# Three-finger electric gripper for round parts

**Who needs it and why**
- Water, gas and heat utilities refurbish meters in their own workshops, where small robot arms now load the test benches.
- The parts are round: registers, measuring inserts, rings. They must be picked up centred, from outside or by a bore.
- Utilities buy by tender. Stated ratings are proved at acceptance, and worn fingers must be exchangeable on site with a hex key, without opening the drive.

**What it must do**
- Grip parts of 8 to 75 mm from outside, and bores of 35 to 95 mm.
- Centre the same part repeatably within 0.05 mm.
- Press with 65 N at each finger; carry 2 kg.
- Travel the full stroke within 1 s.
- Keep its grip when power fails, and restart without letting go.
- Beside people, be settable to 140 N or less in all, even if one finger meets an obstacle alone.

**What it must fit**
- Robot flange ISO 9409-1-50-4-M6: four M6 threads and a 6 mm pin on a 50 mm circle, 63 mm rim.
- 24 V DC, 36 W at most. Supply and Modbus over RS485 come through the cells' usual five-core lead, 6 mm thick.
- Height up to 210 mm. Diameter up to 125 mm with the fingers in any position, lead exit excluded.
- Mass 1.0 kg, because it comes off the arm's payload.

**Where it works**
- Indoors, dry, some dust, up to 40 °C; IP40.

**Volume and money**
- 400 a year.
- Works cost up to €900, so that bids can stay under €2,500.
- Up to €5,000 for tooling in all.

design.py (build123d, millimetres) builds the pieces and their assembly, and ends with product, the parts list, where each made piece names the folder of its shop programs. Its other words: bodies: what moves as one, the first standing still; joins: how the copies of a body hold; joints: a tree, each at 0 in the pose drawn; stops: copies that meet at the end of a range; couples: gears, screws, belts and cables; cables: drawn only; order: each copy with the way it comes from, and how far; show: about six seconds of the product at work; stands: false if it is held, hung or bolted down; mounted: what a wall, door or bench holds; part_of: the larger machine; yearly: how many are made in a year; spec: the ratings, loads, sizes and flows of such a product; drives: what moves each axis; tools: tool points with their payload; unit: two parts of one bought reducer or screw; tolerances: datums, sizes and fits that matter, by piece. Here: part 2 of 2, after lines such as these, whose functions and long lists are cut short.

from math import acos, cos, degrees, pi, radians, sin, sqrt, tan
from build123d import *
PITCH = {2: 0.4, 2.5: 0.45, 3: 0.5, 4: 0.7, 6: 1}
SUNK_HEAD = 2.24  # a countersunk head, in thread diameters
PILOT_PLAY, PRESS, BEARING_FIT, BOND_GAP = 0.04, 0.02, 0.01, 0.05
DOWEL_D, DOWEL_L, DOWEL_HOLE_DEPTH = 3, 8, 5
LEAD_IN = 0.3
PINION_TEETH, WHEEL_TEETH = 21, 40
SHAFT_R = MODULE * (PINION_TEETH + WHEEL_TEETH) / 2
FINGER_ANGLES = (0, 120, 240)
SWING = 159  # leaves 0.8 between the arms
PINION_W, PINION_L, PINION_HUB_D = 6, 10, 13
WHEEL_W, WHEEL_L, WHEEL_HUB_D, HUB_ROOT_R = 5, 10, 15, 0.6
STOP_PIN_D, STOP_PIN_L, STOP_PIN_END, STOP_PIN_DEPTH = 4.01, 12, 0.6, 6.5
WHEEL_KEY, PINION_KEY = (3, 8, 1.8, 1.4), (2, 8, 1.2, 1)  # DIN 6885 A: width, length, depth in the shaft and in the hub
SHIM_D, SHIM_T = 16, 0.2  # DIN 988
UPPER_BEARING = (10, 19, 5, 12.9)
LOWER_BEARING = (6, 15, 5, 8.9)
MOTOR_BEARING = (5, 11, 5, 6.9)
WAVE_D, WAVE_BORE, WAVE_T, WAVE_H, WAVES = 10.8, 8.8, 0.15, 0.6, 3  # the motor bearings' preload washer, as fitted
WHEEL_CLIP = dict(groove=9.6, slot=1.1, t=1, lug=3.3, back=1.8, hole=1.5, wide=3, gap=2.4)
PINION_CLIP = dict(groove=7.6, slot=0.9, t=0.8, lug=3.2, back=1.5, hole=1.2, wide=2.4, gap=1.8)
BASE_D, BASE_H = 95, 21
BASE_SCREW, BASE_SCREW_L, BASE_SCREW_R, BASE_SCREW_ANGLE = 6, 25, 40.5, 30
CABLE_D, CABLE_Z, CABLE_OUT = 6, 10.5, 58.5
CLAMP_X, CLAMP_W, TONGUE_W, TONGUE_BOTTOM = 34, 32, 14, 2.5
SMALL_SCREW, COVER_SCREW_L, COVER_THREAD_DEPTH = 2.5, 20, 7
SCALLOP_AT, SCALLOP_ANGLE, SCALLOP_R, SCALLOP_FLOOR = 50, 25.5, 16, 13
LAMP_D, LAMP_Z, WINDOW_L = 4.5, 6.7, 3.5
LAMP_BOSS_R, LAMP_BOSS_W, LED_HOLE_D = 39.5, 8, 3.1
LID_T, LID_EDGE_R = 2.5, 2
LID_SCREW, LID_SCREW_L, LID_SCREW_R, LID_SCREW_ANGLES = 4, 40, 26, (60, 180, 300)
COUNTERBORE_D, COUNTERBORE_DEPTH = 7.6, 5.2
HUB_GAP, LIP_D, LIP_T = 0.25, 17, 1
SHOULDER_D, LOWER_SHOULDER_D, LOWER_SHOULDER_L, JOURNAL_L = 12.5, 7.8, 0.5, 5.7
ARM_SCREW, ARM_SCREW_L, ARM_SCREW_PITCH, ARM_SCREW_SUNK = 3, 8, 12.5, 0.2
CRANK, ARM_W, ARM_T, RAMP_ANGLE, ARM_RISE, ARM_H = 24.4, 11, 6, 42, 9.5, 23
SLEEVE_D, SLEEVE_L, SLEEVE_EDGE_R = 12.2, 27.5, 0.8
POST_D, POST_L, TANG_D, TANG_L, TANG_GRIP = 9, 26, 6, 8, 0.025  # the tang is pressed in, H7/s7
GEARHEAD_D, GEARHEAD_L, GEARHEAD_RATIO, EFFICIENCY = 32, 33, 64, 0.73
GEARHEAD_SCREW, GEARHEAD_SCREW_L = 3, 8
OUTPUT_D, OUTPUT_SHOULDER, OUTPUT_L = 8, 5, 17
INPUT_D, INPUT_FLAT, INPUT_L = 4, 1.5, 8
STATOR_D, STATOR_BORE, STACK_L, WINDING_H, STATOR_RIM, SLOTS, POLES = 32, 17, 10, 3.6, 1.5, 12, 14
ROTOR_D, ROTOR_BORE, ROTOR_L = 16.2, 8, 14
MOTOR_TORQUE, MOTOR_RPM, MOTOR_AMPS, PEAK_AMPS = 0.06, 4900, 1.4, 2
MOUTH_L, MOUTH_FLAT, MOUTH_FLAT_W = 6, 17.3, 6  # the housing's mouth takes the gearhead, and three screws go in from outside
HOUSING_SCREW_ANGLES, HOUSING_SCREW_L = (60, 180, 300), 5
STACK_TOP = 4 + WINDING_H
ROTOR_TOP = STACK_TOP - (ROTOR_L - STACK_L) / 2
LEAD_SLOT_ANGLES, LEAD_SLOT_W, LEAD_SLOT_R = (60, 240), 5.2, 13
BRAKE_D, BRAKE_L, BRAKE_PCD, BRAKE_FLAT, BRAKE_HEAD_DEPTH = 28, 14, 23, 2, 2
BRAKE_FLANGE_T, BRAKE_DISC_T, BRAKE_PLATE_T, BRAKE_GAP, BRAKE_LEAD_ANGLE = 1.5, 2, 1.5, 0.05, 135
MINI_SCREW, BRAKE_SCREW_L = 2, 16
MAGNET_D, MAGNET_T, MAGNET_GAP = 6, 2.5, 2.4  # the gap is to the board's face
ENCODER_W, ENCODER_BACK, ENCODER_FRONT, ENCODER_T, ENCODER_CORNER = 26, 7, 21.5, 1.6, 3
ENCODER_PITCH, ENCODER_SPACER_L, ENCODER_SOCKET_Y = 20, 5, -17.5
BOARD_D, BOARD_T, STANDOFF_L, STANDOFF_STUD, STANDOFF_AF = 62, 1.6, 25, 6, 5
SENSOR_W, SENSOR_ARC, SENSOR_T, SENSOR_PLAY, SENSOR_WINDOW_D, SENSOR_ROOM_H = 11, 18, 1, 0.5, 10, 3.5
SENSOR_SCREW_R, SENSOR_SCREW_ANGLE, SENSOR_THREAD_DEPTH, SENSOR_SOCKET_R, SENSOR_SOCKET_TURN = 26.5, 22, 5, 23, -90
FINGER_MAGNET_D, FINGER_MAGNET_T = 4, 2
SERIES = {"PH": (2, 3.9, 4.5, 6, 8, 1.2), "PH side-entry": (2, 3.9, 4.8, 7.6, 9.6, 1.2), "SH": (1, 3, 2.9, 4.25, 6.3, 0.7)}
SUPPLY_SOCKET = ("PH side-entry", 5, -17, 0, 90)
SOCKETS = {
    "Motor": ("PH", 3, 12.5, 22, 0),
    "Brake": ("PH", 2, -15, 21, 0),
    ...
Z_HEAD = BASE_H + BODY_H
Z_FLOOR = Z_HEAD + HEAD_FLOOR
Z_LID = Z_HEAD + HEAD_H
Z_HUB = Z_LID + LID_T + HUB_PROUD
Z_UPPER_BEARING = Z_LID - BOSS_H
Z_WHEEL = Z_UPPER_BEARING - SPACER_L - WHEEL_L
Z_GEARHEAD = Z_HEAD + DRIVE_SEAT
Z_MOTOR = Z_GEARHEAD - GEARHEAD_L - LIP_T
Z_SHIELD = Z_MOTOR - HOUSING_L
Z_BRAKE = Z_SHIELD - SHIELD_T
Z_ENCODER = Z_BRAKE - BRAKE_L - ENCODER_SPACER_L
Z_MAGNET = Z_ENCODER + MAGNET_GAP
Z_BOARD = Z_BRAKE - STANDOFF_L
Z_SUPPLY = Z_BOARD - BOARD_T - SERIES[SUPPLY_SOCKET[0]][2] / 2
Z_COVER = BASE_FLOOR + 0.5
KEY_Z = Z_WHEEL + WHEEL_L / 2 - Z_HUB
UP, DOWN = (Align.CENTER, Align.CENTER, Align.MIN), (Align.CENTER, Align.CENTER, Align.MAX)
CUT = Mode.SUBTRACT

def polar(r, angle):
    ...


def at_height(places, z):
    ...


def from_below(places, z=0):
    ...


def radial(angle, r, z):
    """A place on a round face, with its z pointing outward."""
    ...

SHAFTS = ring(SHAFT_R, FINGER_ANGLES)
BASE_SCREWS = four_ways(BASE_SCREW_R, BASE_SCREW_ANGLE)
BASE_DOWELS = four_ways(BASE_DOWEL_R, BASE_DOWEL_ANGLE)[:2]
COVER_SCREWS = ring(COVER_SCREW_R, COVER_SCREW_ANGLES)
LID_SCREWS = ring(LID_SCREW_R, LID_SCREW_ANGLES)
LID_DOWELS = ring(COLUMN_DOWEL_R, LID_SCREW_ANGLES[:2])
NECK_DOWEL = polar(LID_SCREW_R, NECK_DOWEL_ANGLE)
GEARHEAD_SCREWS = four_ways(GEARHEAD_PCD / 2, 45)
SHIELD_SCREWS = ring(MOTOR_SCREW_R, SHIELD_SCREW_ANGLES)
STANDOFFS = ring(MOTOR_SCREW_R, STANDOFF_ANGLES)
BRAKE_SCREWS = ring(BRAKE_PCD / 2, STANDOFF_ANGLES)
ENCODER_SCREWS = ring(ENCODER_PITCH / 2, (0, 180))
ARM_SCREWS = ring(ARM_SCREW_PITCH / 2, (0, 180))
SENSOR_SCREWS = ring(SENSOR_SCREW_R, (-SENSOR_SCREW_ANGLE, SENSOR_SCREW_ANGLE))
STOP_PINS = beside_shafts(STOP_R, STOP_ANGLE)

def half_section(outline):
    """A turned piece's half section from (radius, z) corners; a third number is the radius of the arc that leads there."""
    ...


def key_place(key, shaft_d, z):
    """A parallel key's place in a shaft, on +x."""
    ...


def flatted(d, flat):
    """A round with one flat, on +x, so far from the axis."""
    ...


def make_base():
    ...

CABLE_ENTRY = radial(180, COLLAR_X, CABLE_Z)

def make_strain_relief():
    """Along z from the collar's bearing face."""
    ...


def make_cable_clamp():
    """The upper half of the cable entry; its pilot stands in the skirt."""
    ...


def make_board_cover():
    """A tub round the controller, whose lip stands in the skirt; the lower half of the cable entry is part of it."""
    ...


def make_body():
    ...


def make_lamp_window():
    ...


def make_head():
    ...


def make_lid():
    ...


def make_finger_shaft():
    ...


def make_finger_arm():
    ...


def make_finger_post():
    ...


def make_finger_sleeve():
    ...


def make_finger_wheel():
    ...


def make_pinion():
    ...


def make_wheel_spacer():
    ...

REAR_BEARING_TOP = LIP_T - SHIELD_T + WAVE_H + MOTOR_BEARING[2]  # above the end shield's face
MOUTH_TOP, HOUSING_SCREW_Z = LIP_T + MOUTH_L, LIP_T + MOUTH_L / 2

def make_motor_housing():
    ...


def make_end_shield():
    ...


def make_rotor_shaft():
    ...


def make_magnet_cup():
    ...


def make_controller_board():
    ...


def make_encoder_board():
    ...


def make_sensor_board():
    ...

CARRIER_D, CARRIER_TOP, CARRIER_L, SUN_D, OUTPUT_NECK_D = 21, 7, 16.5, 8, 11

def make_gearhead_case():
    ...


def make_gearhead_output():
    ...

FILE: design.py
def make_gearhead_sun():
    """From the top of the motor's front bearing."""
    with BuildPart() as sun:
        with Locations((0, 0, LIP_T + 0.5)):
            Cylinder(SUN_D / 2, INPUT_L + 0.5, align=UP)
        extrude(flatted(INPUT_D, INPUT_FLAT), INPUT_L + 0.5, dir=(0, 0, 1), mode=CUT)
    return sun.part


def make_stator_stack():
    with BuildPart() as stack:
        Cylinder(STATOR_D / 2, STACK_L, align=DOWN)
        chamfer(stack.edges().filter_by(GeomType.CIRCLE), 0.2)
        Hole(STATOR_BORE / 2)
        with PolarLocations(STATOR_BORE / 2, SLOTS):
            Box(2, 1, STACK_L, align=DOWN, mode=CUT)  # slot mouths
    return stack.part


WINDING_OUTER, WINDING_INNER = STATOR_D / 2 - STATOR_RIM, STATOR_BORE / 2 + 1.3
WINDING_MID = (WINDING_OUTER + WINDING_INNER) / 2


def make_stator_windings():
    with BuildPart() as windings:
        with Locations((0, 0, WINDING_H / 2), (0, 0, -STACK_L - WINDING_H / 2)):
            Cylinder(WINDING_OUTER, WINDING_H)
            Cylinder(WINDING_INNER, WINDING_H, mode=CUT)
        ends = windings.edges().filter_by(GeomType.CIRCLE).group_by(Axis.Z)
        chamfer(ends[0] + ends[-1], 1)
        with Locations((0, 0, WINDING_H), (0, 0, -STACK_L - WINDING_H)):
            with PolarLocations(WINDING_MID, SLOTS, 180 / SLOTS):
                Box(STATOR_BORE / 2, 0.7, 1.5 * WINDING_H, mode=CUT)  # between the coils
    return windings.part


def make_rotor_magnets():
    with BuildPart() as rotor:
        Cylinder(ROTOR_D / 2, ROTOR_L, align=DOWN)
        Hole(ROTOR_BORE / 2)
        chamfer(rotor.edges().filter_by(GeomType.CIRCLE), 0.2)
        with PolarLocations(ROTOR_D / 2, POLES):
            Box(3.5, 0.5, ROTOR_L, align=DOWN, mode=CUT)  # between the magnets
    return rotor.part


BRAKE_DISC_TOP = BRAKE_FLANGE_T + BRAKE_GAP
BRAKE_PLATE_TOP = BRAKE_DISC_TOP + BRAKE_DISC_T + BRAKE_GAP
BRAKE_SLEEVE_D, BRAKE_BORE = 3.6, 8.6


def make_brake_body():
    """Flange, spacer sleeves and coil body, down from the mounting face; drawn released."""
    with BuildPart() as body:
        Cylinder(BRAKE_D / 2, BRAKE_FLANGE_T, align=DOWN)
        with Locations(*BRAKE_SCREWS):
            Cylinder(BRAKE_SLEEVE_D / 2, BRAKE_L, align=DOWN)
        with Locations((0, 0, -BRAKE_L)):
            Cylinder(BRAKE_D / 2, BRAKE_L - BRAKE_PLATE_TOP - BRAKE_PLATE_T, align=UP)
        Hole(BRAKE_BORE / 2)
        with from_below(BRAKE_SCREWS, -BRAKE_L):
            CounterBoreHole(1.1, 2.1, BRAKE_HEAD_DEPTH)
        with at_height(ENCODER_SCREWS, -BRAKE_L):
            Cylinder(MINI_SCREW / 2, 5, align=UP, mode=CUT)
    return body.part


def make_brake_armature():
    with BuildPart() as armature:
        Cylinder(BRAKE_D / 2 - 0.2, BRAKE_PLATE_T, align=DOWN)
        Hole(BRAKE_BORE / 2)
        with Locations(*BRAKE_SCREWS):
            Hole(BRAKE_SLEEVE_D / 2 + 0.1)
    return armature.part


def make_brake_disc():
    with BuildPart() as disc:
        Cylinder((BRAKE_PCD - BRAKE_SLEEVE_D) / 2 - 0.4, BRAKE_DISC_T, align=DOWN)
        Cylinder(BRAKE_BORE / 2 - 0.3, 6, align=DOWN)
        extrude(flatted(MOTOR_BEARING[0], BRAKE_FLAT), 6, dir=(0, 0, -1), mode=CUT)
    return disc.part


def make_tube(outside, bore, length):
    """A shim or spacer."""
    with BuildPart() as tube:
        Cylinder(outside / 2, length, align=UP)
        Hole(bore / 2)
    return tube.part


BALL_R, RACE_PLAY = 0.7, 0.03


def make_inner_ring(bearing):
    bore, _, width, outside = bearing
    with BuildPart() as inner:
        Cylinder(outside / 2, width, align=UP)
        Hole(bore / 2)
        chamfer(inner.edges().filter_by(GeomType.CIRCLE).group_by(SortBy.RADIUS)[0], 0.2)
        with Locations((0, 0, width / 2)):
            Torus(outside / 2 + BALL_R / 2, BALL_R + RACE_PLAY, mode=CUT)
    return inner.part


def make_outer_ring(bearing):
    """With its balls and shields."""
    _, outside, width, inner = bearing
    with BuildPart() as outer:
        Cylinder(outside / 2, width, align=UP)
        chamfer(outer.edges().filter_by(GeomType.CIRCLE), 0.2)
        with Locations((0, 0, 0), (0, 0, width)):
            Cylinder((outside - (outside - inner) / 2.5) / 2, 0.6, mode=CUT)
        Hole(inner / 2 + 0.05)
        with Locations((0, 0, width / 2)):
            Torus(inner / 2 + BALL_R / 2, BALL_R)
    return outer.part


def make_wave_washer():
    steps = 8 * WAVES
    with BuildPart() as washer:
        for k in range(steps):
            ends = []
            for angle in (360 * k / steps, 360 * (k + 1) / steps):
                lift = (WAVE_H - WAVE_T) * (1 - cos(radians(WAVES * angle))) / 2
                with BuildSketch(Plane.XZ.rotated((0, 0, angle)), mode=Mode.PRIVATE) as end:
                    with Locations((WAVE_BORE / 2, lift)):
                        Rectangle((WAVE_D - WAVE_BORE) / 2, WAVE_T, align=(Align.MIN, Align.MIN))
                ends.append(end.sketch)
            loft(ends, ruled=True)
    return washer.part


def make_magnet(d, thickness):
    with BuildPart() as magnet:
        Cylinder(d / 2, thickness, align=UP)
        chamfer(magnet.edges().filter_by(GeomType.CIRCLE), 0.2)
    return magnet.part


def make_circlip(groove, slot, t, lug, back, hole, wide, gap):
    inner, across = groove / 2, (gap + wide) / 2
    with BuildPart() as clip:
        with BuildSketch():
            with Locations((0, 0.2 * back)):
                Circle(inner + 0.8 * back)
            with Locations((-across, -0.6 * inner), (across, -0.6 * inner)):
                Rectangle(wide, inner + lug, align=(Align.CENTER, Align.MAX))
            Circle(inner + lug, mode=Mode.INTERSECT)
            Circle(inner, mode=CUT)
            Rectangle(gap, inner + 2 * lug, align=(Align.CENTER, Align.MAX), mode=CUT)
            down = sqrt((inner + lug - hole) ** 2 - across**2)
            with Locations((-across, -down), (across, -down)):
                Circle(hole / 2, mode=CUT)
        extrude(amount=t)
    return clip.part


def make_key(sizes):
    width, length = sizes[:2]
    with BuildPart() as key:
        with BuildSketch():
            SlotOverall(length, width)
        extrude(amount=width)
    return key.part


def make_dowel(d, length, end=LEAD_IN):
    with BuildPart() as pin:
        Cylinder(d / 2, length, align=UP)
        chamfer(pin.edges().filter_by(GeomType.CIRCLE), end)
    return pin.part


def make_screw(kind, size, length):
    """Hexagon socket screws: "cap" ISO 4762, "button" ISO 7380, "sunk" ISO 10642."""
    r, tip = size / 2, 0.6 * PITCH[size]
    if kind == "cap":
        head, high, key = {2: (3.8, 2, 1.5), 2.5: (4.5, 2.5, 2), 4: (7, 4, 3), 6: (10, 6, 5)}[size]
        top = [(r, 0), (head / 2, 0), (head / 2, 0.9 * high), (0.45 * head, high), (0, high)]
    elif kind == "button":
        head, high, key = {2.5: (4.7, 1.4, 1.5), 3: (5.7, 1.65, 2)}[size]
        top = [(r, 0), (head / 2, 0), (head / 2, 0.15 * high), (0.62 * key, high, -0.6 * head), (0, high)]
    else:
        head, high, key = SUNK_HEAD * size, 0, {3: 2}[size]
        top = [(r, r - head / 2), (head / 2, 0), (0, 0)]
    with BuildPart() as screw:
        revolve(half_section([(0, -length), (r - tip, -length), (r, tip - length)] + top), Axis.Z)
        with BuildSketch(Plane.XY.offset(high)):
            RegularPolygon(key / 2, 6, major_radius=False)
        extrude(amount=-(0.55 * high or 0.44 * size), mode=CUT)
    return screw.part


def make_standoff():
    """Down from the end shield, with its stud up."""
    with BuildPart() as standoff:
        with BuildSketch():
            RegularPolygon(STANDOFF_AF / 2, 6, major_radius=False)
        extrude(amount=-STANDOFF_L)
        Cylinder(SMALL_SCREW / 2, STANDOFF_STUD, align=UP)
        with Locations((0, 0, -STANDOFF_L)):
            Cylinder(SMALL_SCREW / 2, STANDOFF_STUD, align=UP, mode=CUT)
    return standoff.part


LED_FLANGE, LED_LEGS, LED_PITCH = 1, 4, 2.5


def make_led():
    with BuildPart() as led:
        Cylinder(1.9, LED_FLANGE, align=UP)
        Cylinder(1.5, 5.2, align=UP)
        fillet(led.edges().sort_by(Axis.Z)[-1], 1.4)
        with GridLocations(LED_PITCH, 0, 2, 1):
            Box(0.5, 0.5, LED_LEGS, align=DOWN)
    return led.part


def make_socket(series, poles):
    pitch, ends, width, height, _, _ = SERIES[series]
    length = (poles - 1) * pitch + ends
    with BuildPart() as socket:
        Box(length, width, height, align=UP)
        with Locations((0, 0, 1.5)):
            Box(length - 1, width - 1, height, align=UP, mode=CUT)
            with Locations((0, width / 2, 0)):
                Box(pitch, 2, height, align=UP, mode=CUT)  # keyway
    return socket.part


def make_plug(series, poles):
    """From the board's face, as mated."""
    pitch, ends, width, height, mated, _ = SERIES[series]
    length = (poles - 1) * pitch + ends
    with BuildPart() as plug:
        with Locations((0, 0, 1.5)):
            Box(length - 1, width - 1 + 2 * PRESS, mated - 1.5, align=UP)
            with Locations((0, width / 2 - 0.5, 0)):
                Box(pitch - 0.1, 1, mated - 1.5, align=UP)  # key
        with Locations((0, 0, mated)):
            Box(length, width, mated - height - 0.5, align=DOWN)
    return plug.part


if __name__ == "__main__":
    flip = Rot(180, 0, 0)
    fingers = [Rot(0, 0, angle) * Pos(SHAFT_R, 0, 0) for angle in FINGER_ANGLES]
    on_board = {name: Pos(x, y, Z_BOARD) * Rot(0, 0, turn) for name, (_, _, x, y, turn) in SOCKETS.items()}
    on_encoder = Pos(0, ENCODER_SOCKET_Y, Z_ENCODER) * Rot(0, 0, SOCKETS["Encoder"][-1])
    under_sensor = Pos(SENSOR_SOCKET_R, 0, Z_HEAD - SENSOR_T) * Rot(0, 0, SENSOR_SOCKET_TURN) * flip
    under_board = Pos(*SUPPLY_SOCKET[2:4], Z_SUPPLY) * Rot(0, 0, SUPPLY_SOCKET[4]) * flip * Rot(90, 0, 0) * Pos(0, 0, -SERIES[SUPPLY_SOCKET[0]][3] / 2)
    lamp_axis = Pos(0, 0, BASE_H + LAMP_Z) * Rot(90, 0, 0)
    pinion_axis = Pos(0, 0, Z_GEARHEAD) * Rot(0, 0, 180)
    motor_bearings = (Z_MOTOR - MOTOR_BEARING[2], Z_SHIELD + REAR_BEARING_TOP - MOTOR_BEARING[2])

    shaft, arm, post, sleeve = make_finger_shaft(), make_finger_arm(), make_finger_post(), make_finger_sleeve()
    wheel, spacer, key, wheel_clip = make_finger_wheel(), make_wheel_spacer(), make_key(WHEEL_KEY), make_circlip(**WHEEL_CLIP)
    shim, dowel, standoff = make_tube(SHIM_D, UPPER_BEARING[0] + 0.06, SHIM_T), make_dowel(DOWEL_D, DOWEL_L), make_standoff()
    upper_inner, upper_outer = make_inner_ring(UPPER_BEARING), make_outer_ring(UPPER_BEARING)
    lower_inner, lower_outer = make_inner_ring(LOWER_BEARING), make_outer_ring(LOWER_BEARING)
    motor_inner, motor_outer = make_inner_ring(MOTOR_BEARING), make_outer_ring(MOTOR_BEARING)
    base_screw, lid_screw = make_screw("cap", BASE_SCREW, BASE_SCREW_L), make_screw("cap", LID_SCREW, LID_SCREW_L)
    arm_screw, gearhead_screw = make_screw("sunk", ARM_SCREW, ARM_SCREW_L), make_screw("button", GEARHEAD_SCREW, GEARHEAD_SCREW_L)
    housing_screw, shield_screw = make_screw("button", SMALL_SCREW, HOUSING_SCREW_L), make_screw("cap", SMALL_SCREW, 8)
    brake_screw, encoder_screw = make_screw("cap", MINI_SCREW, BRAKE_SCREW_L), make_screw("cap", MINI_SCREW, 10)
    cover_screw, board_screw = make_screw("cap", SMALL_SCREW, COVER_SCREW_L), make_screw("button", SMALL_SCREW, 6)
    encoder_spacer, stop_pin = make_tube(4, 2.2, ENCODER_SPACER_L), make_dowel(STOP_PIN_D, STOP_PIN_L, STOP_PIN_END)
    sensor_screw, sensor_socket, sensor_plug = make_screw("cap", MINI_SCREW, 5), make_socket("SH", 3), make_plug("SH", 3)
    pair_socket, pair_plug = make_socket("SH", 2), make_plug("SH", 2)
    encoder_socket, encoder_plug = make_socket("SH", 6), make_plug("SH", 6)

    assembly = Compound(children=[
        Pos(0, 0, 0) * make_base(),  # Base-1
        Pos(0, 0, BASE_H) * make_body(),  # Body-1
        Pos(0, 0, Z_HEAD) * make_head(),  # Head-1
        Pos(0, 0, Z_LID) * make_lid(),  # Lid-1
        *[Pos(x, y, BASE_H + SCALLOP_FLOOR) * base_screw for x, y in BASE_SCREWS],  # Base screw
        *[Pos(x, y, Z_LID + LID_T - COUNTERBORE_DEPTH) * lid_screw for x, y in LID_SCREWS],  # Lid screw
        *[Pos(x, y, z - DOWEL_L / 2) * dowel for places, z in ((BASE_DOWELS, BASE_H), ([NECK_DOWEL], Z_HEAD), (LID_DOWELS, Z_UPPER_BEARING)) for x, y in places],  # Dowel
        lamp_axis * Pos(0, 0, BASE_D / 2) * make_lamp_window(),  # Lamp window-1
        lamp_axis * Pos(0, 0, LAMP_BOSS_R - LED_FLANGE) * make_led(),  # Status LED-1
        CABLE_ENTRY * make_strain_relief(),  # Strain relief-1
        Pos(0, 0, 0) * make_cable_clamp(),  # Cable clamp-1
        *[place * Pos(0, 0, Z_HUB) * shaft for place in fingers],  # Finger shaft
        *[place * Pos(0, 0, Z_HUB) * arm for place in fingers],  # Finger arm
        *[place * Pos(CRANK, 0, Z_HUB + ARM_H) * post for place in fingers],  # Finger post
        *[place * Pos(CRANK, 0, Z_HUB + ARM_H) * sleeve for place in fingers],  # Finger sleeve
        *[place * Pos(x, y, Z_HUB + ARM_T - ARM_SCREW_SUNK) * arm_screw for place in fingers for x, y in ARM_SCREWS],  # Arm screw
        *[place * Pos(0, 0, Z_WHEEL) * wheel for place in fingers],  # Finger wheel
        *[place * Pos(0, 0, Z_WHEEL + WHEEL_L) * spacer for place in fingers],  # Wheel spacer
        *[place * key_place(WHEEL_KEY, UPPER_BEARING[0], Z_HUB + KEY_Z) * key for place in fingers],  # Wheel key
        *[place * Pos(0, 0, Z_WHEEL - SHIM_T) * shim for place in fingers],  # Wheel shim
        *[place * Pos(0, 0, Z_WHEEL - SHIM_T - WHEEL_CLIP["t"]) * Rot(0, 0, 180) * wheel_clip for place in fingers],  # Wheel circlip
        *[Pos(x, y, Z_FLOOR - STOP_PIN_DEPTH) * stop_pin for x, y in STOP_PINS],  # Stop pin
        fingers[0] * Pos(0, 0, Z_FLOOR - JOURNAL_L) * make_magnet(FINGER_MAGNET_D, FINGER_MAGNET_T),  # Finger magnet-1
        Pos(0, 0, Z_HEAD - SENSOR_T) * make_sensor_board(),  # Sensor board-1
        *[Pos(x, y, Z_HEAD - SENSOR_T) * flip * sensor_screw for x, y in SENSOR_SCREWS],  # Sensor screw
        *[place * Pos(0, 0, Z_UPPER_BEARING) * upper_inner for place in fingers],  # Upper bearing inner
        *[place * Pos(0, 0, Z_UPPER_BEARING) * upper_outer for place in fingers],  # Upper bearing outer
        *[place * Pos(0, 0, Z_FLOOR - LOWER_BEARING[2]) * lower_inner for place in fingers],  # Lower bearing inner
        *[place * Pos(0, 0, Z_FLOOR - LOWER_BEARING[2]) * lower_outer for place in fingers],  # Lower bearing outer
        pinion_axis * Pos(0, 0, OUTPUT_SHOULDER) * make_pinion(),  # Pinion-1
        pinion_axis * key_place(PINION_KEY, OUTPUT_D, OUTPUT_SHOULDER + PINION_L / 2) * make_key(PINION_KEY),  # Pinion key-1
        pinion_axis * Pos(0, 0, OUTPUT_SHOULDER + PINION_L) * Rot(0, 0, 90) * make_circlip(**PINION_CLIP),  # Pinion circlip-1
        Pos(0, 0, Z_GEARHEAD) * make_gearhead_case(),  # Gearhead case-1
        pinion_axis * make_gearhead_output(),  # Gearhead output-1
        Pos(0, 0, Z_MOTOR) * make_gearhead_sun(),  # Gearhead sun-1
        *[Pos(x, y, Z_FLOOR) * gearhead_screw for x, y in GEARHEAD_SCREWS],  # Gearhead screw
        Pos(0, 0, Z_MOTOR) * make_motor_housing(),  # Motor housing-1
        *[radial(angle, MOUTH_FLAT, Z_MOTOR + HOUSING_SCREW_Z) * housing_screw for angle in HOUSING_SCREW_ANGLES],  # Housing screw
        Pos(0, 0, Z_MOTOR - STACK_TOP) * make_stator_stack(),  # Motor stator-1
        Pos(0, 0, Z_MOTOR - STACK_TOP) * make_stator_windings(),  # Motor windings-1
        Pos(0, 0, Z_MOTOR - ROTOR_TOP) * make_rotor_magnets(),  # Motor rotor-1
        Pos(0, 0, Z_MOTOR) * make_rotor_shaft(),  # Rotor shaft-1
        *[Pos(0, 0, z) * motor_inner for z in motor_bearings],  # Motor bearing inner
        *[Pos(0, 0, z) * motor_outer for z in motor_bearings],  # Motor bearing outer
        Pos(0, 0, Z_BRAKE + LIP_T) * make_wave_washer(),  # Wave washer-1
        Pos(0, 0, Z_SHIELD) * make_end_shield(),  # End shield-1
        *[Pos(x, y, Z_BRAKE) * flip * shield_screw for x, y in SHIELD_SCREWS],  # Shield screw
        Pos(0, 0, Z_BRAKE) * make_brake_body(),  # Brake body-1
        Pos(0, 0, Z_BRAKE - BRAKE_PLATE_TOP) * make_brake_armature(),  # Brake armature-1
        Pos(0, 0, Z_BRAKE - BRAKE_DISC_TOP) * make_brake_disc(),  # Brake disc-1
        *[Pos(x, y, Z_BRAKE - BRAKE_L + BRAKE_HEAD_DEPTH) * flip * brake_screw for x, y in BRAKE_SCREWS],  # Brake screw
        Pos(0, 0, Z_MAGNET) * make_magnet_cup(),  # Magnet cup-1
        Pos(0, 0, Z_MAGNET) * make_magnet(MAGNET_D, MAGNET_T),  # Encoder magnet-1
        Pos(0, 0, Z_ENCODER - ENCODER_T) * make_encoder_board(),  # Encoder board-1
        *[Pos(x, y, Z_ENCODER) * encoder_spacer for x, y in ENCODER_SCREWS],  # Encoder spacer
        *[Pos(x, y, Z_ENCODER - ENCODER_T) * flip * encoder_screw for x, y in ENCODER_SCREWS],  # Encoder screw
        *[Pos(x, y, Z_BRAKE) * standoff for x, y in STANDOFFS],  # Standoff
        Pos(0, 0, Z_BOARD - BOARD_T) * make_controller_board(),  # Controller board-1
        *[Pos(x, y, Z_BOARD - BOARD_T) * flip * board_screw for x, y in STANDOFFS],  # Board screw
        Pos(0, 0, 0) * make_board_cover(),  # Board cover-1
        *[Pos(x, y, Z_COVER) * flip * cover_screw for x, y in COVER_SCREWS],  # Cover screw
        under_board * make_socket(*SUPPLY_SOCKET[:2]),  # Supply socket-1
        under_board * make_plug(*SUPPLY_SOCKET[:2]),  # Supply plug-1
        on_board["Motor"] * make_socket(*SOCKETS["Motor"][:2]),  # Motor socket-1
        on_board["Motor"] * make_plug(*SOCKETS["Motor"][:2]),  # Motor plug-1
        on_board["Brake"] * make_socket(*SOCKETS["Brake"][:2]),  # Brake socket-1
        on_board["Brake"] * make_plug(*SOCKETS["Brake"][:2]),  # Brake plug-1
        *[place * pair_socket for place in (on_board["Thermistor"], on_board["Lamp"])],  # Two-pole socket
        *[place * pair_plug for place in (on_board["Thermistor"], on_board["Lamp"])],  # Two-pole plug
        *[place * encoder_socket for place in (on_board["Encoder"], on_encoder)],  # Encoder socket
        *[place * encoder_plug for place in (on_board["Encoder"], on_encoder)],  # Encoder plug
        *[place * sensor_socket for place in (on_board["Sensor"], under_sensor)],  # Sensor socket
        *[place * sensor_plug for place in (on_board["Sensor"], under_sensor)],  # Sensor plug
    ])


# ---- Product
def copies(name, count):
    return [f"{name}-{k + 1}" for k in range(count)]


def threads(size, places, start, end, male=False):
    return [{"male": male, "d": size, "pitch": PITCH[size], "from": [x, y, start], "to": [x, y, end]} for x, y in places]


def made(folder, material, finish):
    return {"folder": folder, "material": material, "finish": finish}


def bought(name, material, finish, grams, **more):
    return {"bought": name, "material": material, "finish": finish, "grams": grams, **more}


def put(names, way=None, travel=30):
    names = [names] if isinstance(names, str) else names
    return {"put": names, "from": way, "travel": travel} if way else {"put": names}


def bearing(name, *numbers):
    return [f"{name} bearing {side}-{k}" for k in numbers for side in ("inner", "outer")]


ABOVE, BELOW, INWARD = [0, 0, 1], [0, 0, -1], [1, 0, 0]
POWER_WIRE, SIGNAL_WIRE, COIL_WIRE, WIRE_GAP = SERIES["PH"][5], SERIES["SH"][5], 1, 0.2


def level(angle, length=1):
    return [*polar(length, angle), 0]


def wires(d, colours, *way):
    """Wires side by side; each place on their way is its middle, its heading, and the step from one wire to the next."""
    return [{"d": d, "finish": f"{colour} plastic",
             "through": [["frame", [p + (k - (len(colours) - 1) / 2) * s for p, s in zip(middle, step)], list(heading)] for middle, heading, step in way]}
            for k, colour in enumerate(colours)]


def plug_mouth(name):
    series, _, x, y, turn = SOCKETS[name]
    return (x, y, Z_BOARD + SERIES[series][4]), BELOW, level(turn, SERIES[series][0])


def bow(angle, side, rise, z, radii=(18.5, 23.3, 28.2), span=44):
    """Slack beside the brake: out to one side, round, and back. It lets the controller hang 15 below its place while it is plugged."""
    straight = span - degrees((radii[2] - radii[1]) / radii[1])
    places = ((angle + side * straight, 90 * side), (angle + side * span, 0), (angle + side * straight, -90 * side))
    return [((*polar(r, at), z - 1.5 * k), level(at + turn), (0, 0, rise)) for k, (r, (at, turn)) in enumerate(zip(radii, places))]


def supply_wires():
    """The jacket ends behind the clamp's ribs, and the cores run straight on to their plug."""
    series, _, x, y, _ = SUPPLY_SOCKET
    pitch, _, _, length, mated, _ = SERIES[series]
    lead = {"d": CABLE_D, "finish": "black rubber",
            "through": [["frame", [-BASE_D / 2 - CABLE_OUT, 0, CABLE_Z], INWARD], ["frame", [-CLAMP_X, 0, CABLE_Z], INWARD]]}
    return [lead, *wires(POWER_WIRE, ("red", "black", "white", "blue", "green"), ((-CLAMP_X, 0, CABLE_Z), INWARD, level(-90, POWER_WIRE)),
                         ((x + length / 2 - mated, y, Z_SUPPLY), INWARD, level(-90, pitch)))]


def winding_wires(socket, angle, d, colours, side, **slack):
    """From the end winding through a slot of the end shield, past the brake, to a plug."""
    winding, across = Z_MOTOR - STACK_TOP - STACK_L - WINDING_H, level(angle + 90 * side, d + WIRE_GAP)
    return wires(d, colours, ((*polar(WINDING_MID + 0.6, angle), winding), BELOW, across), ((*polar(BRAKE_D / 2 + 1.4, angle), Z_BRAKE), BELOW, across),
                 *bow(angle, -1, -side * (d + WIRE_GAP), Z_BRAKE - 8, **slack), plug_mouth(socket))


def brake_wires():
    z, pitch = Z_BRAKE - BRAKE_PLATE_TOP - BRAKE_PLATE_T - 2, COIL_WIRE + WIRE_GAP
    return wires(COIL_WIRE, ("red", "black"), ((*polar(BRAKE_D / 2, BRAKE_LEAD_ANGLE), z), level(BRAKE_LEAD_ANGLE), (0, 0, pitch)),
                 *bow(BRAKE_LEAD_ANGLE, 1, pitch, z, (20, 24.3, 28.6), 30), plug_mouth("Brake"))


def encoder_wires():
    z, plug = Z_ENCODER + SERIES["SH"][4], plug_mouth("Encoder")
    (_, y, _), _, poles = plug
    stacked = (0, 0, SIGNAL_WIRE + WIRE_GAP)
    return wires(SIGNAL_WIRE, ("red", "black", "white", "yellow", "blue", "green"), ((0, ENCODER_SOCKET_Y, z), ABOVE, poles),
                 ((9, ENCODER_SOCKET_Y, z + 6), level(0), stacked), ((14, (ENCODER_SOCKET_Y + y) / 2, z + 5), level(-90), stacked), ((9, y, z + 4), level(180), stacked), plug)


def sensor_wires():
    """Down the body beside gearhead and motor."""
    across, pitch = level(SENSOR_SOCKET_TURN, SERIES["SH"][0]), SIGNAL_WIRE + WIRE_GAP
    return wires(SIGNAL_WIRE, ("red", "yellow", "black"), ((SENSOR_SOCKET_R, 0, Z_HEAD - SENSOR_T - SERIES["SH"][4]), BELOW, across),
                 ((SENSOR_SOCKET_R + 0.5, 0, Z_SHIELD), BELOW, across), *bow(0, -1, pitch, Z_BRAKE - 6, (23, 26.5, 29.5), 36), plug_mouth("Sensor"))


def lamp_wires():
    y, z, pitch = LED_FLANGE + LED_LEGS - LAMP_BOSS_R, BASE_H + LAMP_Z, SIGNAL_WIRE + WIRE_GAP
    turns = [((*place, z - 1.5), level(heading), level(heading + 90, pitch)) for place, heading in (((7, -30), 0), ((25, -20), 90), ((20.5, -15.5), 200))]
    return wires(SIGNAL_WIRE, ("black", "red"), ((0, y, z), level(90), level(180, LED_PITCH)), *turns, plug_mouth("Lamp"))


GEARHEAD = "planetary gearbox 32 mm, three stages, 64:1, 3 N m, 4.5 N m peak"
MOTOR = "frameless torque motor 32 x 10, bore 8, 24 V, 0.06 N m, 30 W, with thermistor"
BRAKE = "spring-applied brake 0.1 N m, 24 V, 3 W, bore 5, 28 x 14"
BLACK, ALUMINIUM, GEAR_STEEL = "black anodised", "aluminium 6061-T6", "case-hardening steel 16MnCr5"
MAGNESIUM = "magnesium AZ80A-T5"  # a third lighter than 6061, for the three heaviest pieces
WHEEL_RATIO, MESH_EFFICIENCY = WHEEL_TEETH / PINION_TEETH, 0.97
RATED_TORQUE = MOTOR_TORQUE * GEARHEAD_RATIO * EFFICIENCY * WHEEL_RATIO * MESH_EFFICIENCY
FINGER_PIECES = ("Finger shaft", "Finger arm", "Finger post", "Finger sleeve", "Finger wheel", "Wheel spacer", "Wheel key", "Wheel shim",
                 "Wheel circlip", "Upper bearing inner", "Lower bearing inner")
GRIP_Z, GRIP_FORCE = Z_HUB + ARM_H + SLEEVE_L / 2, 65
THREE = (1, 2, 3)
RADIAL = {k: [*polar(1, angle), 0] for k, angle in zip(THREE, FINGER_ANGLES)}
UPPER_SOCKETS = ["Motor socket-1", "Brake socket-1", *copies("Two-pole socket", 2), "Encoder socket-1", "Sensor socket-1"]
CONTROLLER_SOCKETS = ["Supply socket-1", *UPPER_SOCKETS]
GEARHEAD_REAR_THREADS = [{"male": False, "d": SMALL_SCREW, "pitch": PITCH[SMALL_SCREW], "from": [*polar(GEARHEAD_D / 2, angle), MOUTH_L / 2 - GEARHEAD_L],
                          "to": [*polar(GEARHEAD_D / 2 - HOUSING_SCREW_L, angle), MOUTH_L / 2 - GEARHEAD_L]} for angle in HOUSING_SCREW_ANGLES]

product = {
    "name": "Three-finger rotary centring gripper",
    "yearly": 400,
    "pieces": {
        "Base": made("base", MAGNESIUM, BLACK),
        "Body": made("body", MAGNESIUM, BLACK),
        "Head": made("head", MAGNESIUM, BLACK),
        "Lid": made("lid", ALUMINIUM, BLACK),
        "Finger shaft": made("finger_shaft", "stainless steel 303", "polished stainless steel"),
        "Finger arm": made("finger_arm", ALUMINIUM, "polished aluminium"),  # 6061 does not crack under the lasting hoop stress of the post
        "Finger post": made("finger_post", "aluminium 7075-T6", "aluminium"),
        "Finger sleeve": made("finger_sleeve", "PA6", "black plastic"),
        "Finger wheel": made("finger_wheel", GEAR_STEEL, "steel"),
        "Pinion": made("pinion", GEAR_STEEL, "steel"),
        "Wheel spacer": made("wheel_spacer", ALUMINIUM, "aluminium"),
        "Motor housing": made("motor_housing", ALUMINIUM, "aluminium"),
        "End shield": made("end_shield", ALUMINIUM, "aluminium"),
        "Rotor shaft": made("rotor_shaft", "stainless steel 303", "stainless steel"),
        "Magnet cup": made("magnet_cup", ALUMINIUM, "aluminium"),
        "Controller board": made("controller_board", "FR4", "green"),
        "Encoder board": made("encoder_board", "FR4", "green"),
        "Sensor board": made("sensor_board", "FR4", "green"),
        "Board cover": made("board_cover", "PA12", "black plastic"),
        "Cable clamp": made("cable_clamp", "PA12", "black plastic"),
        "Lamp window": made("lamp_window", "PC", "white plastic"),
        "Strain relief": made("strain_relief", "rubber CR", "black rubber"),
        "Gearhead case": bought(GEARHEAD, "steel", "steel", 88, threads=threads(GEARHEAD_SCREW, GEARHEAD_SCREWS, 0, -6.5) + GEARHEAD_REAR_THREADS),
        "Gearhead output": bought(GEARHEAD, "steel", "steel", 46),
        "Gearhead sun": bought(GEARHEAD, "steel", "steel", 2.5),
        "Motor stator": bought(MOTOR, "laminated silicon steel", "steel", 28),
        "Motor windings": bought(MOTOR, "copper, potted", "copper", 19),
        "Motor rotor": bought(MOTOR, "steel ring with neodymium magnets", "nickel", 15),
        "Brake body": bought(BRAKE, "mild steel S235", "zinc steel", 36, threads=threads(MINI_SCREW, ENCODER_SCREWS, -BRAKE_L, 5 - BRAKE_L)),
        "Brake armature": bought(BRAKE, "mild steel S235", "nitrided grey steel", 6),
        "Brake disc": bought(BRAKE, "steel hub, disc with linings", "black linings", 2.5),
        "Encoder magnet": bought("disc magnet 6 x 2.5, magnetised across, neodymium", "neodymium magnet", "nickel", 0.53),
        "Finger magnet": bought("disc magnet 4 x 2, magnetised across, neodymium", "neodymium magnet", "nickel", 0.19),
        "Wave washer": bought("wave washer for an 11 mm bearing seat, 10.8 x 8.8 x 0.15, three waves, free height 1.0", "spring steel", "blackened spring steel", 0.04,
                              flexible=True),
        "Upper bearing inner": {"bought": "BEARING 6800", "grams": 1.7},
        "Upper bearing outer": {"bought": "BEARING 6800", "grams": 3.8},
        "Lower bearing inner": {"bought": "BEARING 696", "grams": 1.1},
        "Lower bearing outer": {"bought": "BEARING 696", "grams": 2.8},
        "Motor bearing inner": {"bought": "BEARING 685", "grams": 0.6},
        "Motor bearing outer": {"bought": "BEARING 685", "grams": 1.3},
        "Wheel key": bought("parallel key DIN6885 A 3 x 3 x 8, steel C45", "steel C45", "bright steel", 0.52),
        "Pinion key": bought("parallel key DIN6885 A 2 x 2 x 8, steel C45", "steel C45", "bright steel", 0.24),
        "Wheel shim": bought("shim ring 10 x 16 x 0.2, steel, DIN 988", "steel strip, cold rolled", "steel", 0.19),
        "Wheel circlip": bought("shaft circlip DIN 471 10 x 1, groove 9.6 x 1.1", "spring steel", "blackened spring steel", 0.43, flexible=True),
        "Pinion circlip": bought("shaft circlip DIN 471 8 x 0.8, groove 7.6 x 0.9", "spring steel", "blackened spring steel", 0.24, flexible=True),
        "Stop pin": bought("hardened dowel pin 4 m6 x 12, steel, ISO 8734", "hardened steel, 60 HRC", "ground steel", 1.17),
        "Dowel": {"bought": "ISO2338 3x8"},
        "Base screw": {"bought": "ISO4762 M6x25", "finish": "stainless steel"},
        "Lid screw": {"bought": "ISO4762 M4x40", "finish": "stainless steel"},
        "Arm screw": {"bought": "ISO10642 M3x8", "finish": "stainless steel"},
        "Gearhead screw": {"bought": "ISO7380 M3x8"},
        "Housing screw": {"bought": "ISO7380 M2.5x5"},

        "Shield screw": {"bought": "ISO4762 M2.5x8"},
        "Brake screw": {"bought": "ISO4762 M2x16"},
        "Encoder screw": {"bought": "ISO4762 M2x10"},
        "Sensor screw": {"bought": "ISO4762 M2x5"},
        "Board screw": {"bought": "ISO7380 M2.5x6"},
        "Cover screw": {"bought": "ISO4762 M2.5x20"},
        "Standoff": bought("male-female hexagon standoff M2.5 x 25 + 6, 5 across flats, aluminium", "aluminium", "aluminium", 1.45,
                           threads=threads(SMALL_SCREW, [(0, 0)], 0, STANDOFF_STUD, male=True) + threads(SMALL_SCREW, [(0, 0)], -STANDOFF_L, STANDOFF_STUD - STANDOFF_L)),
        "Encoder spacer": bought("round spacer M2 x 5, bore 2.2, outside 4, aluminium", "aluminium", "aluminium", 0.12),
        "Status LED": {"bought": "LED 3", "finish": "clear"},
        **{f"{name} {half}": bought(f"JST {series} {half}, {poles} poles, keyed, {amps} A", "PA6", "white plastic", round(grams * poles, 2))
           for name, series, poles, amps, grams in (("Supply", "PH side-entry", 5, 2, 0.08), ("Motor", "PH", 3, 2, 0.08), ("Brake", "PH", 2, 2, 0.08),
                                                    ("Two-pole", "SH", 2, 1, 0.03), ("Encoder", "SH", 6, 1, 0.03), ("Sensor", "SH", 3, 1, 0.03))
           for half in ("socket", "plug")},
    },
    "bodies": {
        "frame": ["Base-1"],
        **{f"finger {k}": [f"{piece}-{k}" for piece in FINGER_PIECES] + [f"Arm screw-{2 * k - 1}", f"Arm screw-{2 * k}"] + ["Finger magnet-1"] * (k == 1) for k in THREE},
        "pinion": ["Pinion-1", "Pinion key-1", "Pinion circlip-1", "Gearhead output-1"],
        "rotor": ["Rotor shaft-1", "Motor rotor-1", "Gearhead sun-1", "Brake disc-1", "Magnet cup-1", "Encoder magnet-1", *copies("Motor bearing inner", 2)],
    },
    # Every screw is set with medium threadlocker, the gears are greased, and the lead is bonded into its strain relief.
    "joins": [
        *[[f"Dowel-{k + 1}", holder, "press"] for k, holder in enumerate(("Base-1", "Base-1", "Body-1", "Head-1", "Head-1"))],
        # The pressed outer rings are also set with retaining compound
        *[[f"{first}-{k}", second if second[-1] == "1" else f"{second}-{k}", how] for k in THREE for first, second, how in (
            ("Upper bearing outer", "Lid-1", "press"), ("Lower bearing outer", "Head-1", "press"),
            ("Finger post", "Finger arm", "press"), ("Finger sleeve", "Finger post", "glue"))],
        *[[pin, "Head-1", "press"] for pin in copies("Stop pin", 3)],
        ["Finger magnet-1", "Finger shaft-1", "glue"],
        *[[inner, "Rotor shaft-1", "glue"] for inner in copies("Motor bearing inner", 2)],
        ["Motor stator-1", "Motor housing-1", "glue"],
        ["Motor rotor-1", "Rotor shaft-1", "glue"],
        ["Magnet cup-1", "Rotor shaft-1", "glue"],
        ["Encoder magnet-1", "Magnet cup-1", "glue"],
        ["Lamp window-1", "Body-1", "glue"],
        ["Status LED-1", "Body-1", "glue"],
        *[[socket, "Controller board-1", "solder"] for socket in CONTROLLER_SOCKETS],
        ["Encoder socket-2", "Encoder board-1", "solder"],
        ["Sensor socket-2", "Sensor board-1", "solder"],
        # The plugs go in by hand and hold by their friction locks
        *[[socket.replace("socket", "plug"), socket, "press"] for socket in CONTROLLER_SOCKETS + ["Encoder socket-2", "Sensor socket-2"]],
    ],
    "joints": [
        *[{"name": f"finger {k}", "type": "hinge", "on": "frame", "moves": f"finger {k}", "at": [x, y, Z_UPPER_BEARING], "axis": ABOVE, "range": [0, SWING]}
          for k, (x, y) in zip(THREE, SHAFTS)],
        {"name": "pinion", "type": "hinge", "on": "frame", "moves": "pinion", "at": [0, 0, Z_GEARHEAD], "axis": ABOVE},
        {"name": "rotor", "type": "hinge", "on": "frame", "moves": "rotor", "at": [0, 0, Z_MOTOR], "axis": ABOVE},
    ],
    "couples": [
        {"follows": "pinion", "drive": "finger 1", "ratio": -WHEEL_RATIO, "between": ["Pinion-1", "Finger wheel-1"]},
        *[{"follows": f"finger {k}", "drive": "pinion", "ratio": -1 / WHEEL_RATIO, "between": [f"Finger wheel-{k}", "Pinion-1"]} for k in (2, 3)],
        {"follows": "rotor", "drive": "pinion", "ratio": GEARHEAD_RATIO, "between": ["Gearhead sun-1", "Gearhead output-1"], "unit": True},
    ],
    "stops": [{"joint": f"finger {k}", "at": end, "between": [f"Finger wheel-{k}", f"Stop pin-{k}"]} for k in THREE for end in (0, SWING)],
    # The lever shortens toward the open end, so the controller caps the current by the fingers' angle: 195 N in all at most, which is 65 N a finger
    # on a centred part. A finger that is blocked alone takes the whole force, and an obstacle nearer the hub than the post sees more.
    # Beside people the cap must therefore be reckoned from the shortest lever at which an arm can trap a hand, so that no more than 140 N acts there.
    # That cap, and the second circuit that cuts the motor if it fails, are still to be designed.
    # The motor turns the pinion, and the three fingers share these torques; the peak is the controller's 2 A limit
    "drives": [{"joint": "finger 1", "by": ["Motor stator-1", "Motor rotor-1"], "rated": round(RATED_TORQUE, 1),
                "peak": round(RATED_TORQUE * PEAK_AMPS / MOTOR_AMPS, 1), "speed": round(6 * MOTOR_RPM / GEARHEAD_RATIO / WHEEL_RATIO), "brake": True}],
    # The work hangs between the three sleeves, above the middle of the lid
    "tools": [{"on": "Lid-1", "at": [0, 0, GRIP_Z], "payload_kg": 2}],
    # Rails: 24 V from the robot through the lead to J1, 0.5 A rated and 1.5 A peak, behind the 2 A fuse F1; 3.3 V, 0.1 A from converter U3.
    # Motor: bridge U2 (2.5 A), three phase wires from J2, 1.4 A at rated torque and 2 A peak. Thermistor: analogue input, two wires from J3.
    # Brake: switch Q1 with diode D4, 0.13 A, two wires from J5; it is set once the grip is made, and the motor then rests.
    # Encoder: SPI and 3.3 V, six wires from J4. Lamp: switch Q2, two wires from J6.
    # Finger sensor: absolute, 3.3 V and an analogue input, three wires from J7; it is calibrated against the encoder, and tells which turn the rotor is on.
    # Control: RS485 through the lead to J1, past TVS array D5 to transceiver U4. Stop: the robot's stop circuit cuts the 24 V, which drops the brake.
    # Restart: the controller reads both sensors with the brake still set, so there is no homing run and a held part stays held.
    "cables": [
        *supply_wires(),
        *winding_wires("Motor", LEAD_SLOT_ANGLES[0], POWER_WIRE, ("yellow", "green", "blue"), 1),
        *winding_wires("Thermistor", LEAD_SLOT_ANGLES[1], SIGNAL_WIRE, ("white", "white"), -1, radii=(23, 26.5, 29.5), span=36),
        *brake_wires(),
        *encoder_wires(),
        *sensor_wires(),
        *lamp_wires(),
    ],
    "order": [
        put("Head-1"),
        put(bearing("Lower", *THREE), ABOVE, 40),
        put(["Dowel-4", "Dowel-5", *copies("Stop pin", 3)], ABOVE, 40),
        {"group": "gearhead", "steps": [put(["Gearhead case-1", "Gearhead output-1", "Gearhead sun-1"]), put("Pinion key-1", [-1, 0, 0])]},
        put("@gearhead", BELOW),
        put(copies("Gearhead screw", 4), ABOVE, 40),
        put("Pinion-1", ABOVE),
        put("Pinion circlip-1", ABOVE),
        {"group": "lid", "steps": [
            put("Lid-1"),
            put(bearing("Upper", *THREE), BELOW),
            put(copies("Finger shaft", 3), ABOVE, 40),
            put("Finger magnet-1", BELOW),
            put(copies("Wheel spacer", 3), BELOW),
            *[put(f"Wheel key-{k}", RADIAL[k]) for k in THREE],
            put(copies("Finger wheel", 3), BELOW),
            put(copies("Wheel shim", 3), BELOW),
            put(copies("Wheel circlip", 3), BELOW),
        ]},
        # The head stands on a jig, whose three lightly sprung pins rise through its timing holes to above the rim. The wheels are threaded on them
        # in full view, and so come down in time; the pinion has no motor yet, and turns itself into mesh.
        put("@lid", ABOVE, 40),
        {"group": "sensor", "steps": [put("Sensor board-1"), put("Sensor socket-2", BELOW), put("Sensor plug-2", BELOW)]},
        put("@sensor", BELOW),
        put(copies("Sensor screw", 2), BELOW),
        # The motor is built and tested as a unit with its brake
        {"group": "motor", "steps": [
            put("Motor housing-1"),
            put(["Motor stator-1", "Motor windings-1"], BELOW),
            {"group": "rotor", "steps": [put("Rotor shaft-1"), put("Motor rotor-1", ABOVE), put(bearing("Motor", 1), ABOVE), put(bearing("Motor", 2), BELOW)]},
            put("@rotor", BELOW, 40),
            {"group": "shield", "steps": [put("End shield-1"), put("Wave washer-1", ABOVE)]},
            put("@shield", BELOW),
            put(copies("Shield screw", 3), BELOW),
            put(copies("Standoff", 3), BELOW),
            put(["Brake body-1", "Brake armature-1", "Brake disc-1"], BELOW),
            put(copies("Brake screw", 3), BELOW),
            put("Magnet cup-1", BELOW),
            put("Encoder magnet-1", BELOW),
        ]},
        put("@motor", BELOW),
        *[put(screw, level(angle)) for screw, angle in zip(copies("Housing screw", 3), HOUSING_SCREW_ANGLES)],
        {"group": "body", "steps": [put("Body-1"), put("Dowel-3", ABOVE), put("Lamp window-1", [0, -1, 0]), put("Status LED-1", [0, 1, 0], 15)]},
        put("@body", BELOW, 90),
        put(copies("Lid screw", 3), ABOVE, 50),
        put(copies("Encoder spacer", 2), BELOW),
        {"group": "encoder", "steps": [put("Encoder board-1"), put("Encoder socket-2", ABOVE), put("Encoder plug-2", ABOVE)]},
        put("@encoder", BELOW),
        put(copies("Encoder screw", 2), BELOW),
        # The inner leads are plugged while the controller hangs below its standoffs
        {"group": "controller", "steps": [put("Controller board-1"), put(UPPER_SOCKETS, ABOVE), put("Supply socket-1", BELOW),
                                          put([socket.replace("socket", "plug") for socket in UPPER_SOCKETS], ABOVE)]},
        put("@controller", BELOW),
        put(copies("Board screw", 3), BELOW),
        # The lead is plugged on the controller's open underside and laid in the clamp; the cover closes both, and no wire runs to it or to the base
        put("Supply plug-1", [-1, 0, 0]),
        put("Cable clamp-1", BELOW),
        put("Strain relief-1", BELOW),
        put("Board cover-1", BELOW),
        put(copies("Cover screw", 4), BELOW),
        {"group": "base", "steps": [put("Base-1"), put(["Dowel-1", "Dowel-2"], ABOVE)]},
        put("@base", BELOW),
        # The head overhangs the base's screws, so they are turned with an angled key
        *[{"put": [screw], "path": [[0, 0, BASE_SCREW_L + 1], [x, y, 0]]} for screw, (x, y) in zip(copies("Base screw", 4), BASE_SCREWS)],
        *[step for k in THREE for step in (
            {"group": f"finger {k}", "steps": [put(f"Finger arm-{k}"), put(f"Finger post-{k}", ABOVE), put(f"Finger sleeve-{k}", ABOVE)]},
            put(f"@finger {k}", ABOVE))],
        put(copies("Arm screw", 6), ABOVE),
    ],
    "show": [
        {"move": {"finger 1": 101}, "seconds": 1},
        {"light": True, "seconds": 0.8},
        {"move": {"finger 1": 40}, "seconds": 0.8},
        {"move": {"finger 1": SWING - 1}, "seconds": 1.3},
        {"light": True, "seconds": 0.6},
        {"move": {"finger 1": 0}, "seconds": 1.5},
    ],
    "tolerances": {"Finger post": {"features": [{"at": [(TANG_D + TANG_GRIP) / 2, 0, -TANG_L / 2], "size": "js7"}]}},
    "stands": False,
    "mounted": ["Base-1"],
    "part_of": "robot arm",
    "spec": {
        "grams": 1000,
        "size": [None, None, Z_HUB + ARM_H + SLEEVE_L],
        "volts": 24, "watts": 36, "ip": 40,
        "mates": [["Base-1", "PCD 50"]],
        "loads": [{"on": f"Finger sleeve-{k}", "newtons": GRIP_FORCE, "way": [*polar(1, angle - 90), 0], "at": [*polar(SHAFT_R + CRANK, angle), GRIP_Z]}
                  for k, angle in zip(THREE, FINGER_ANGLES)],
    },
}
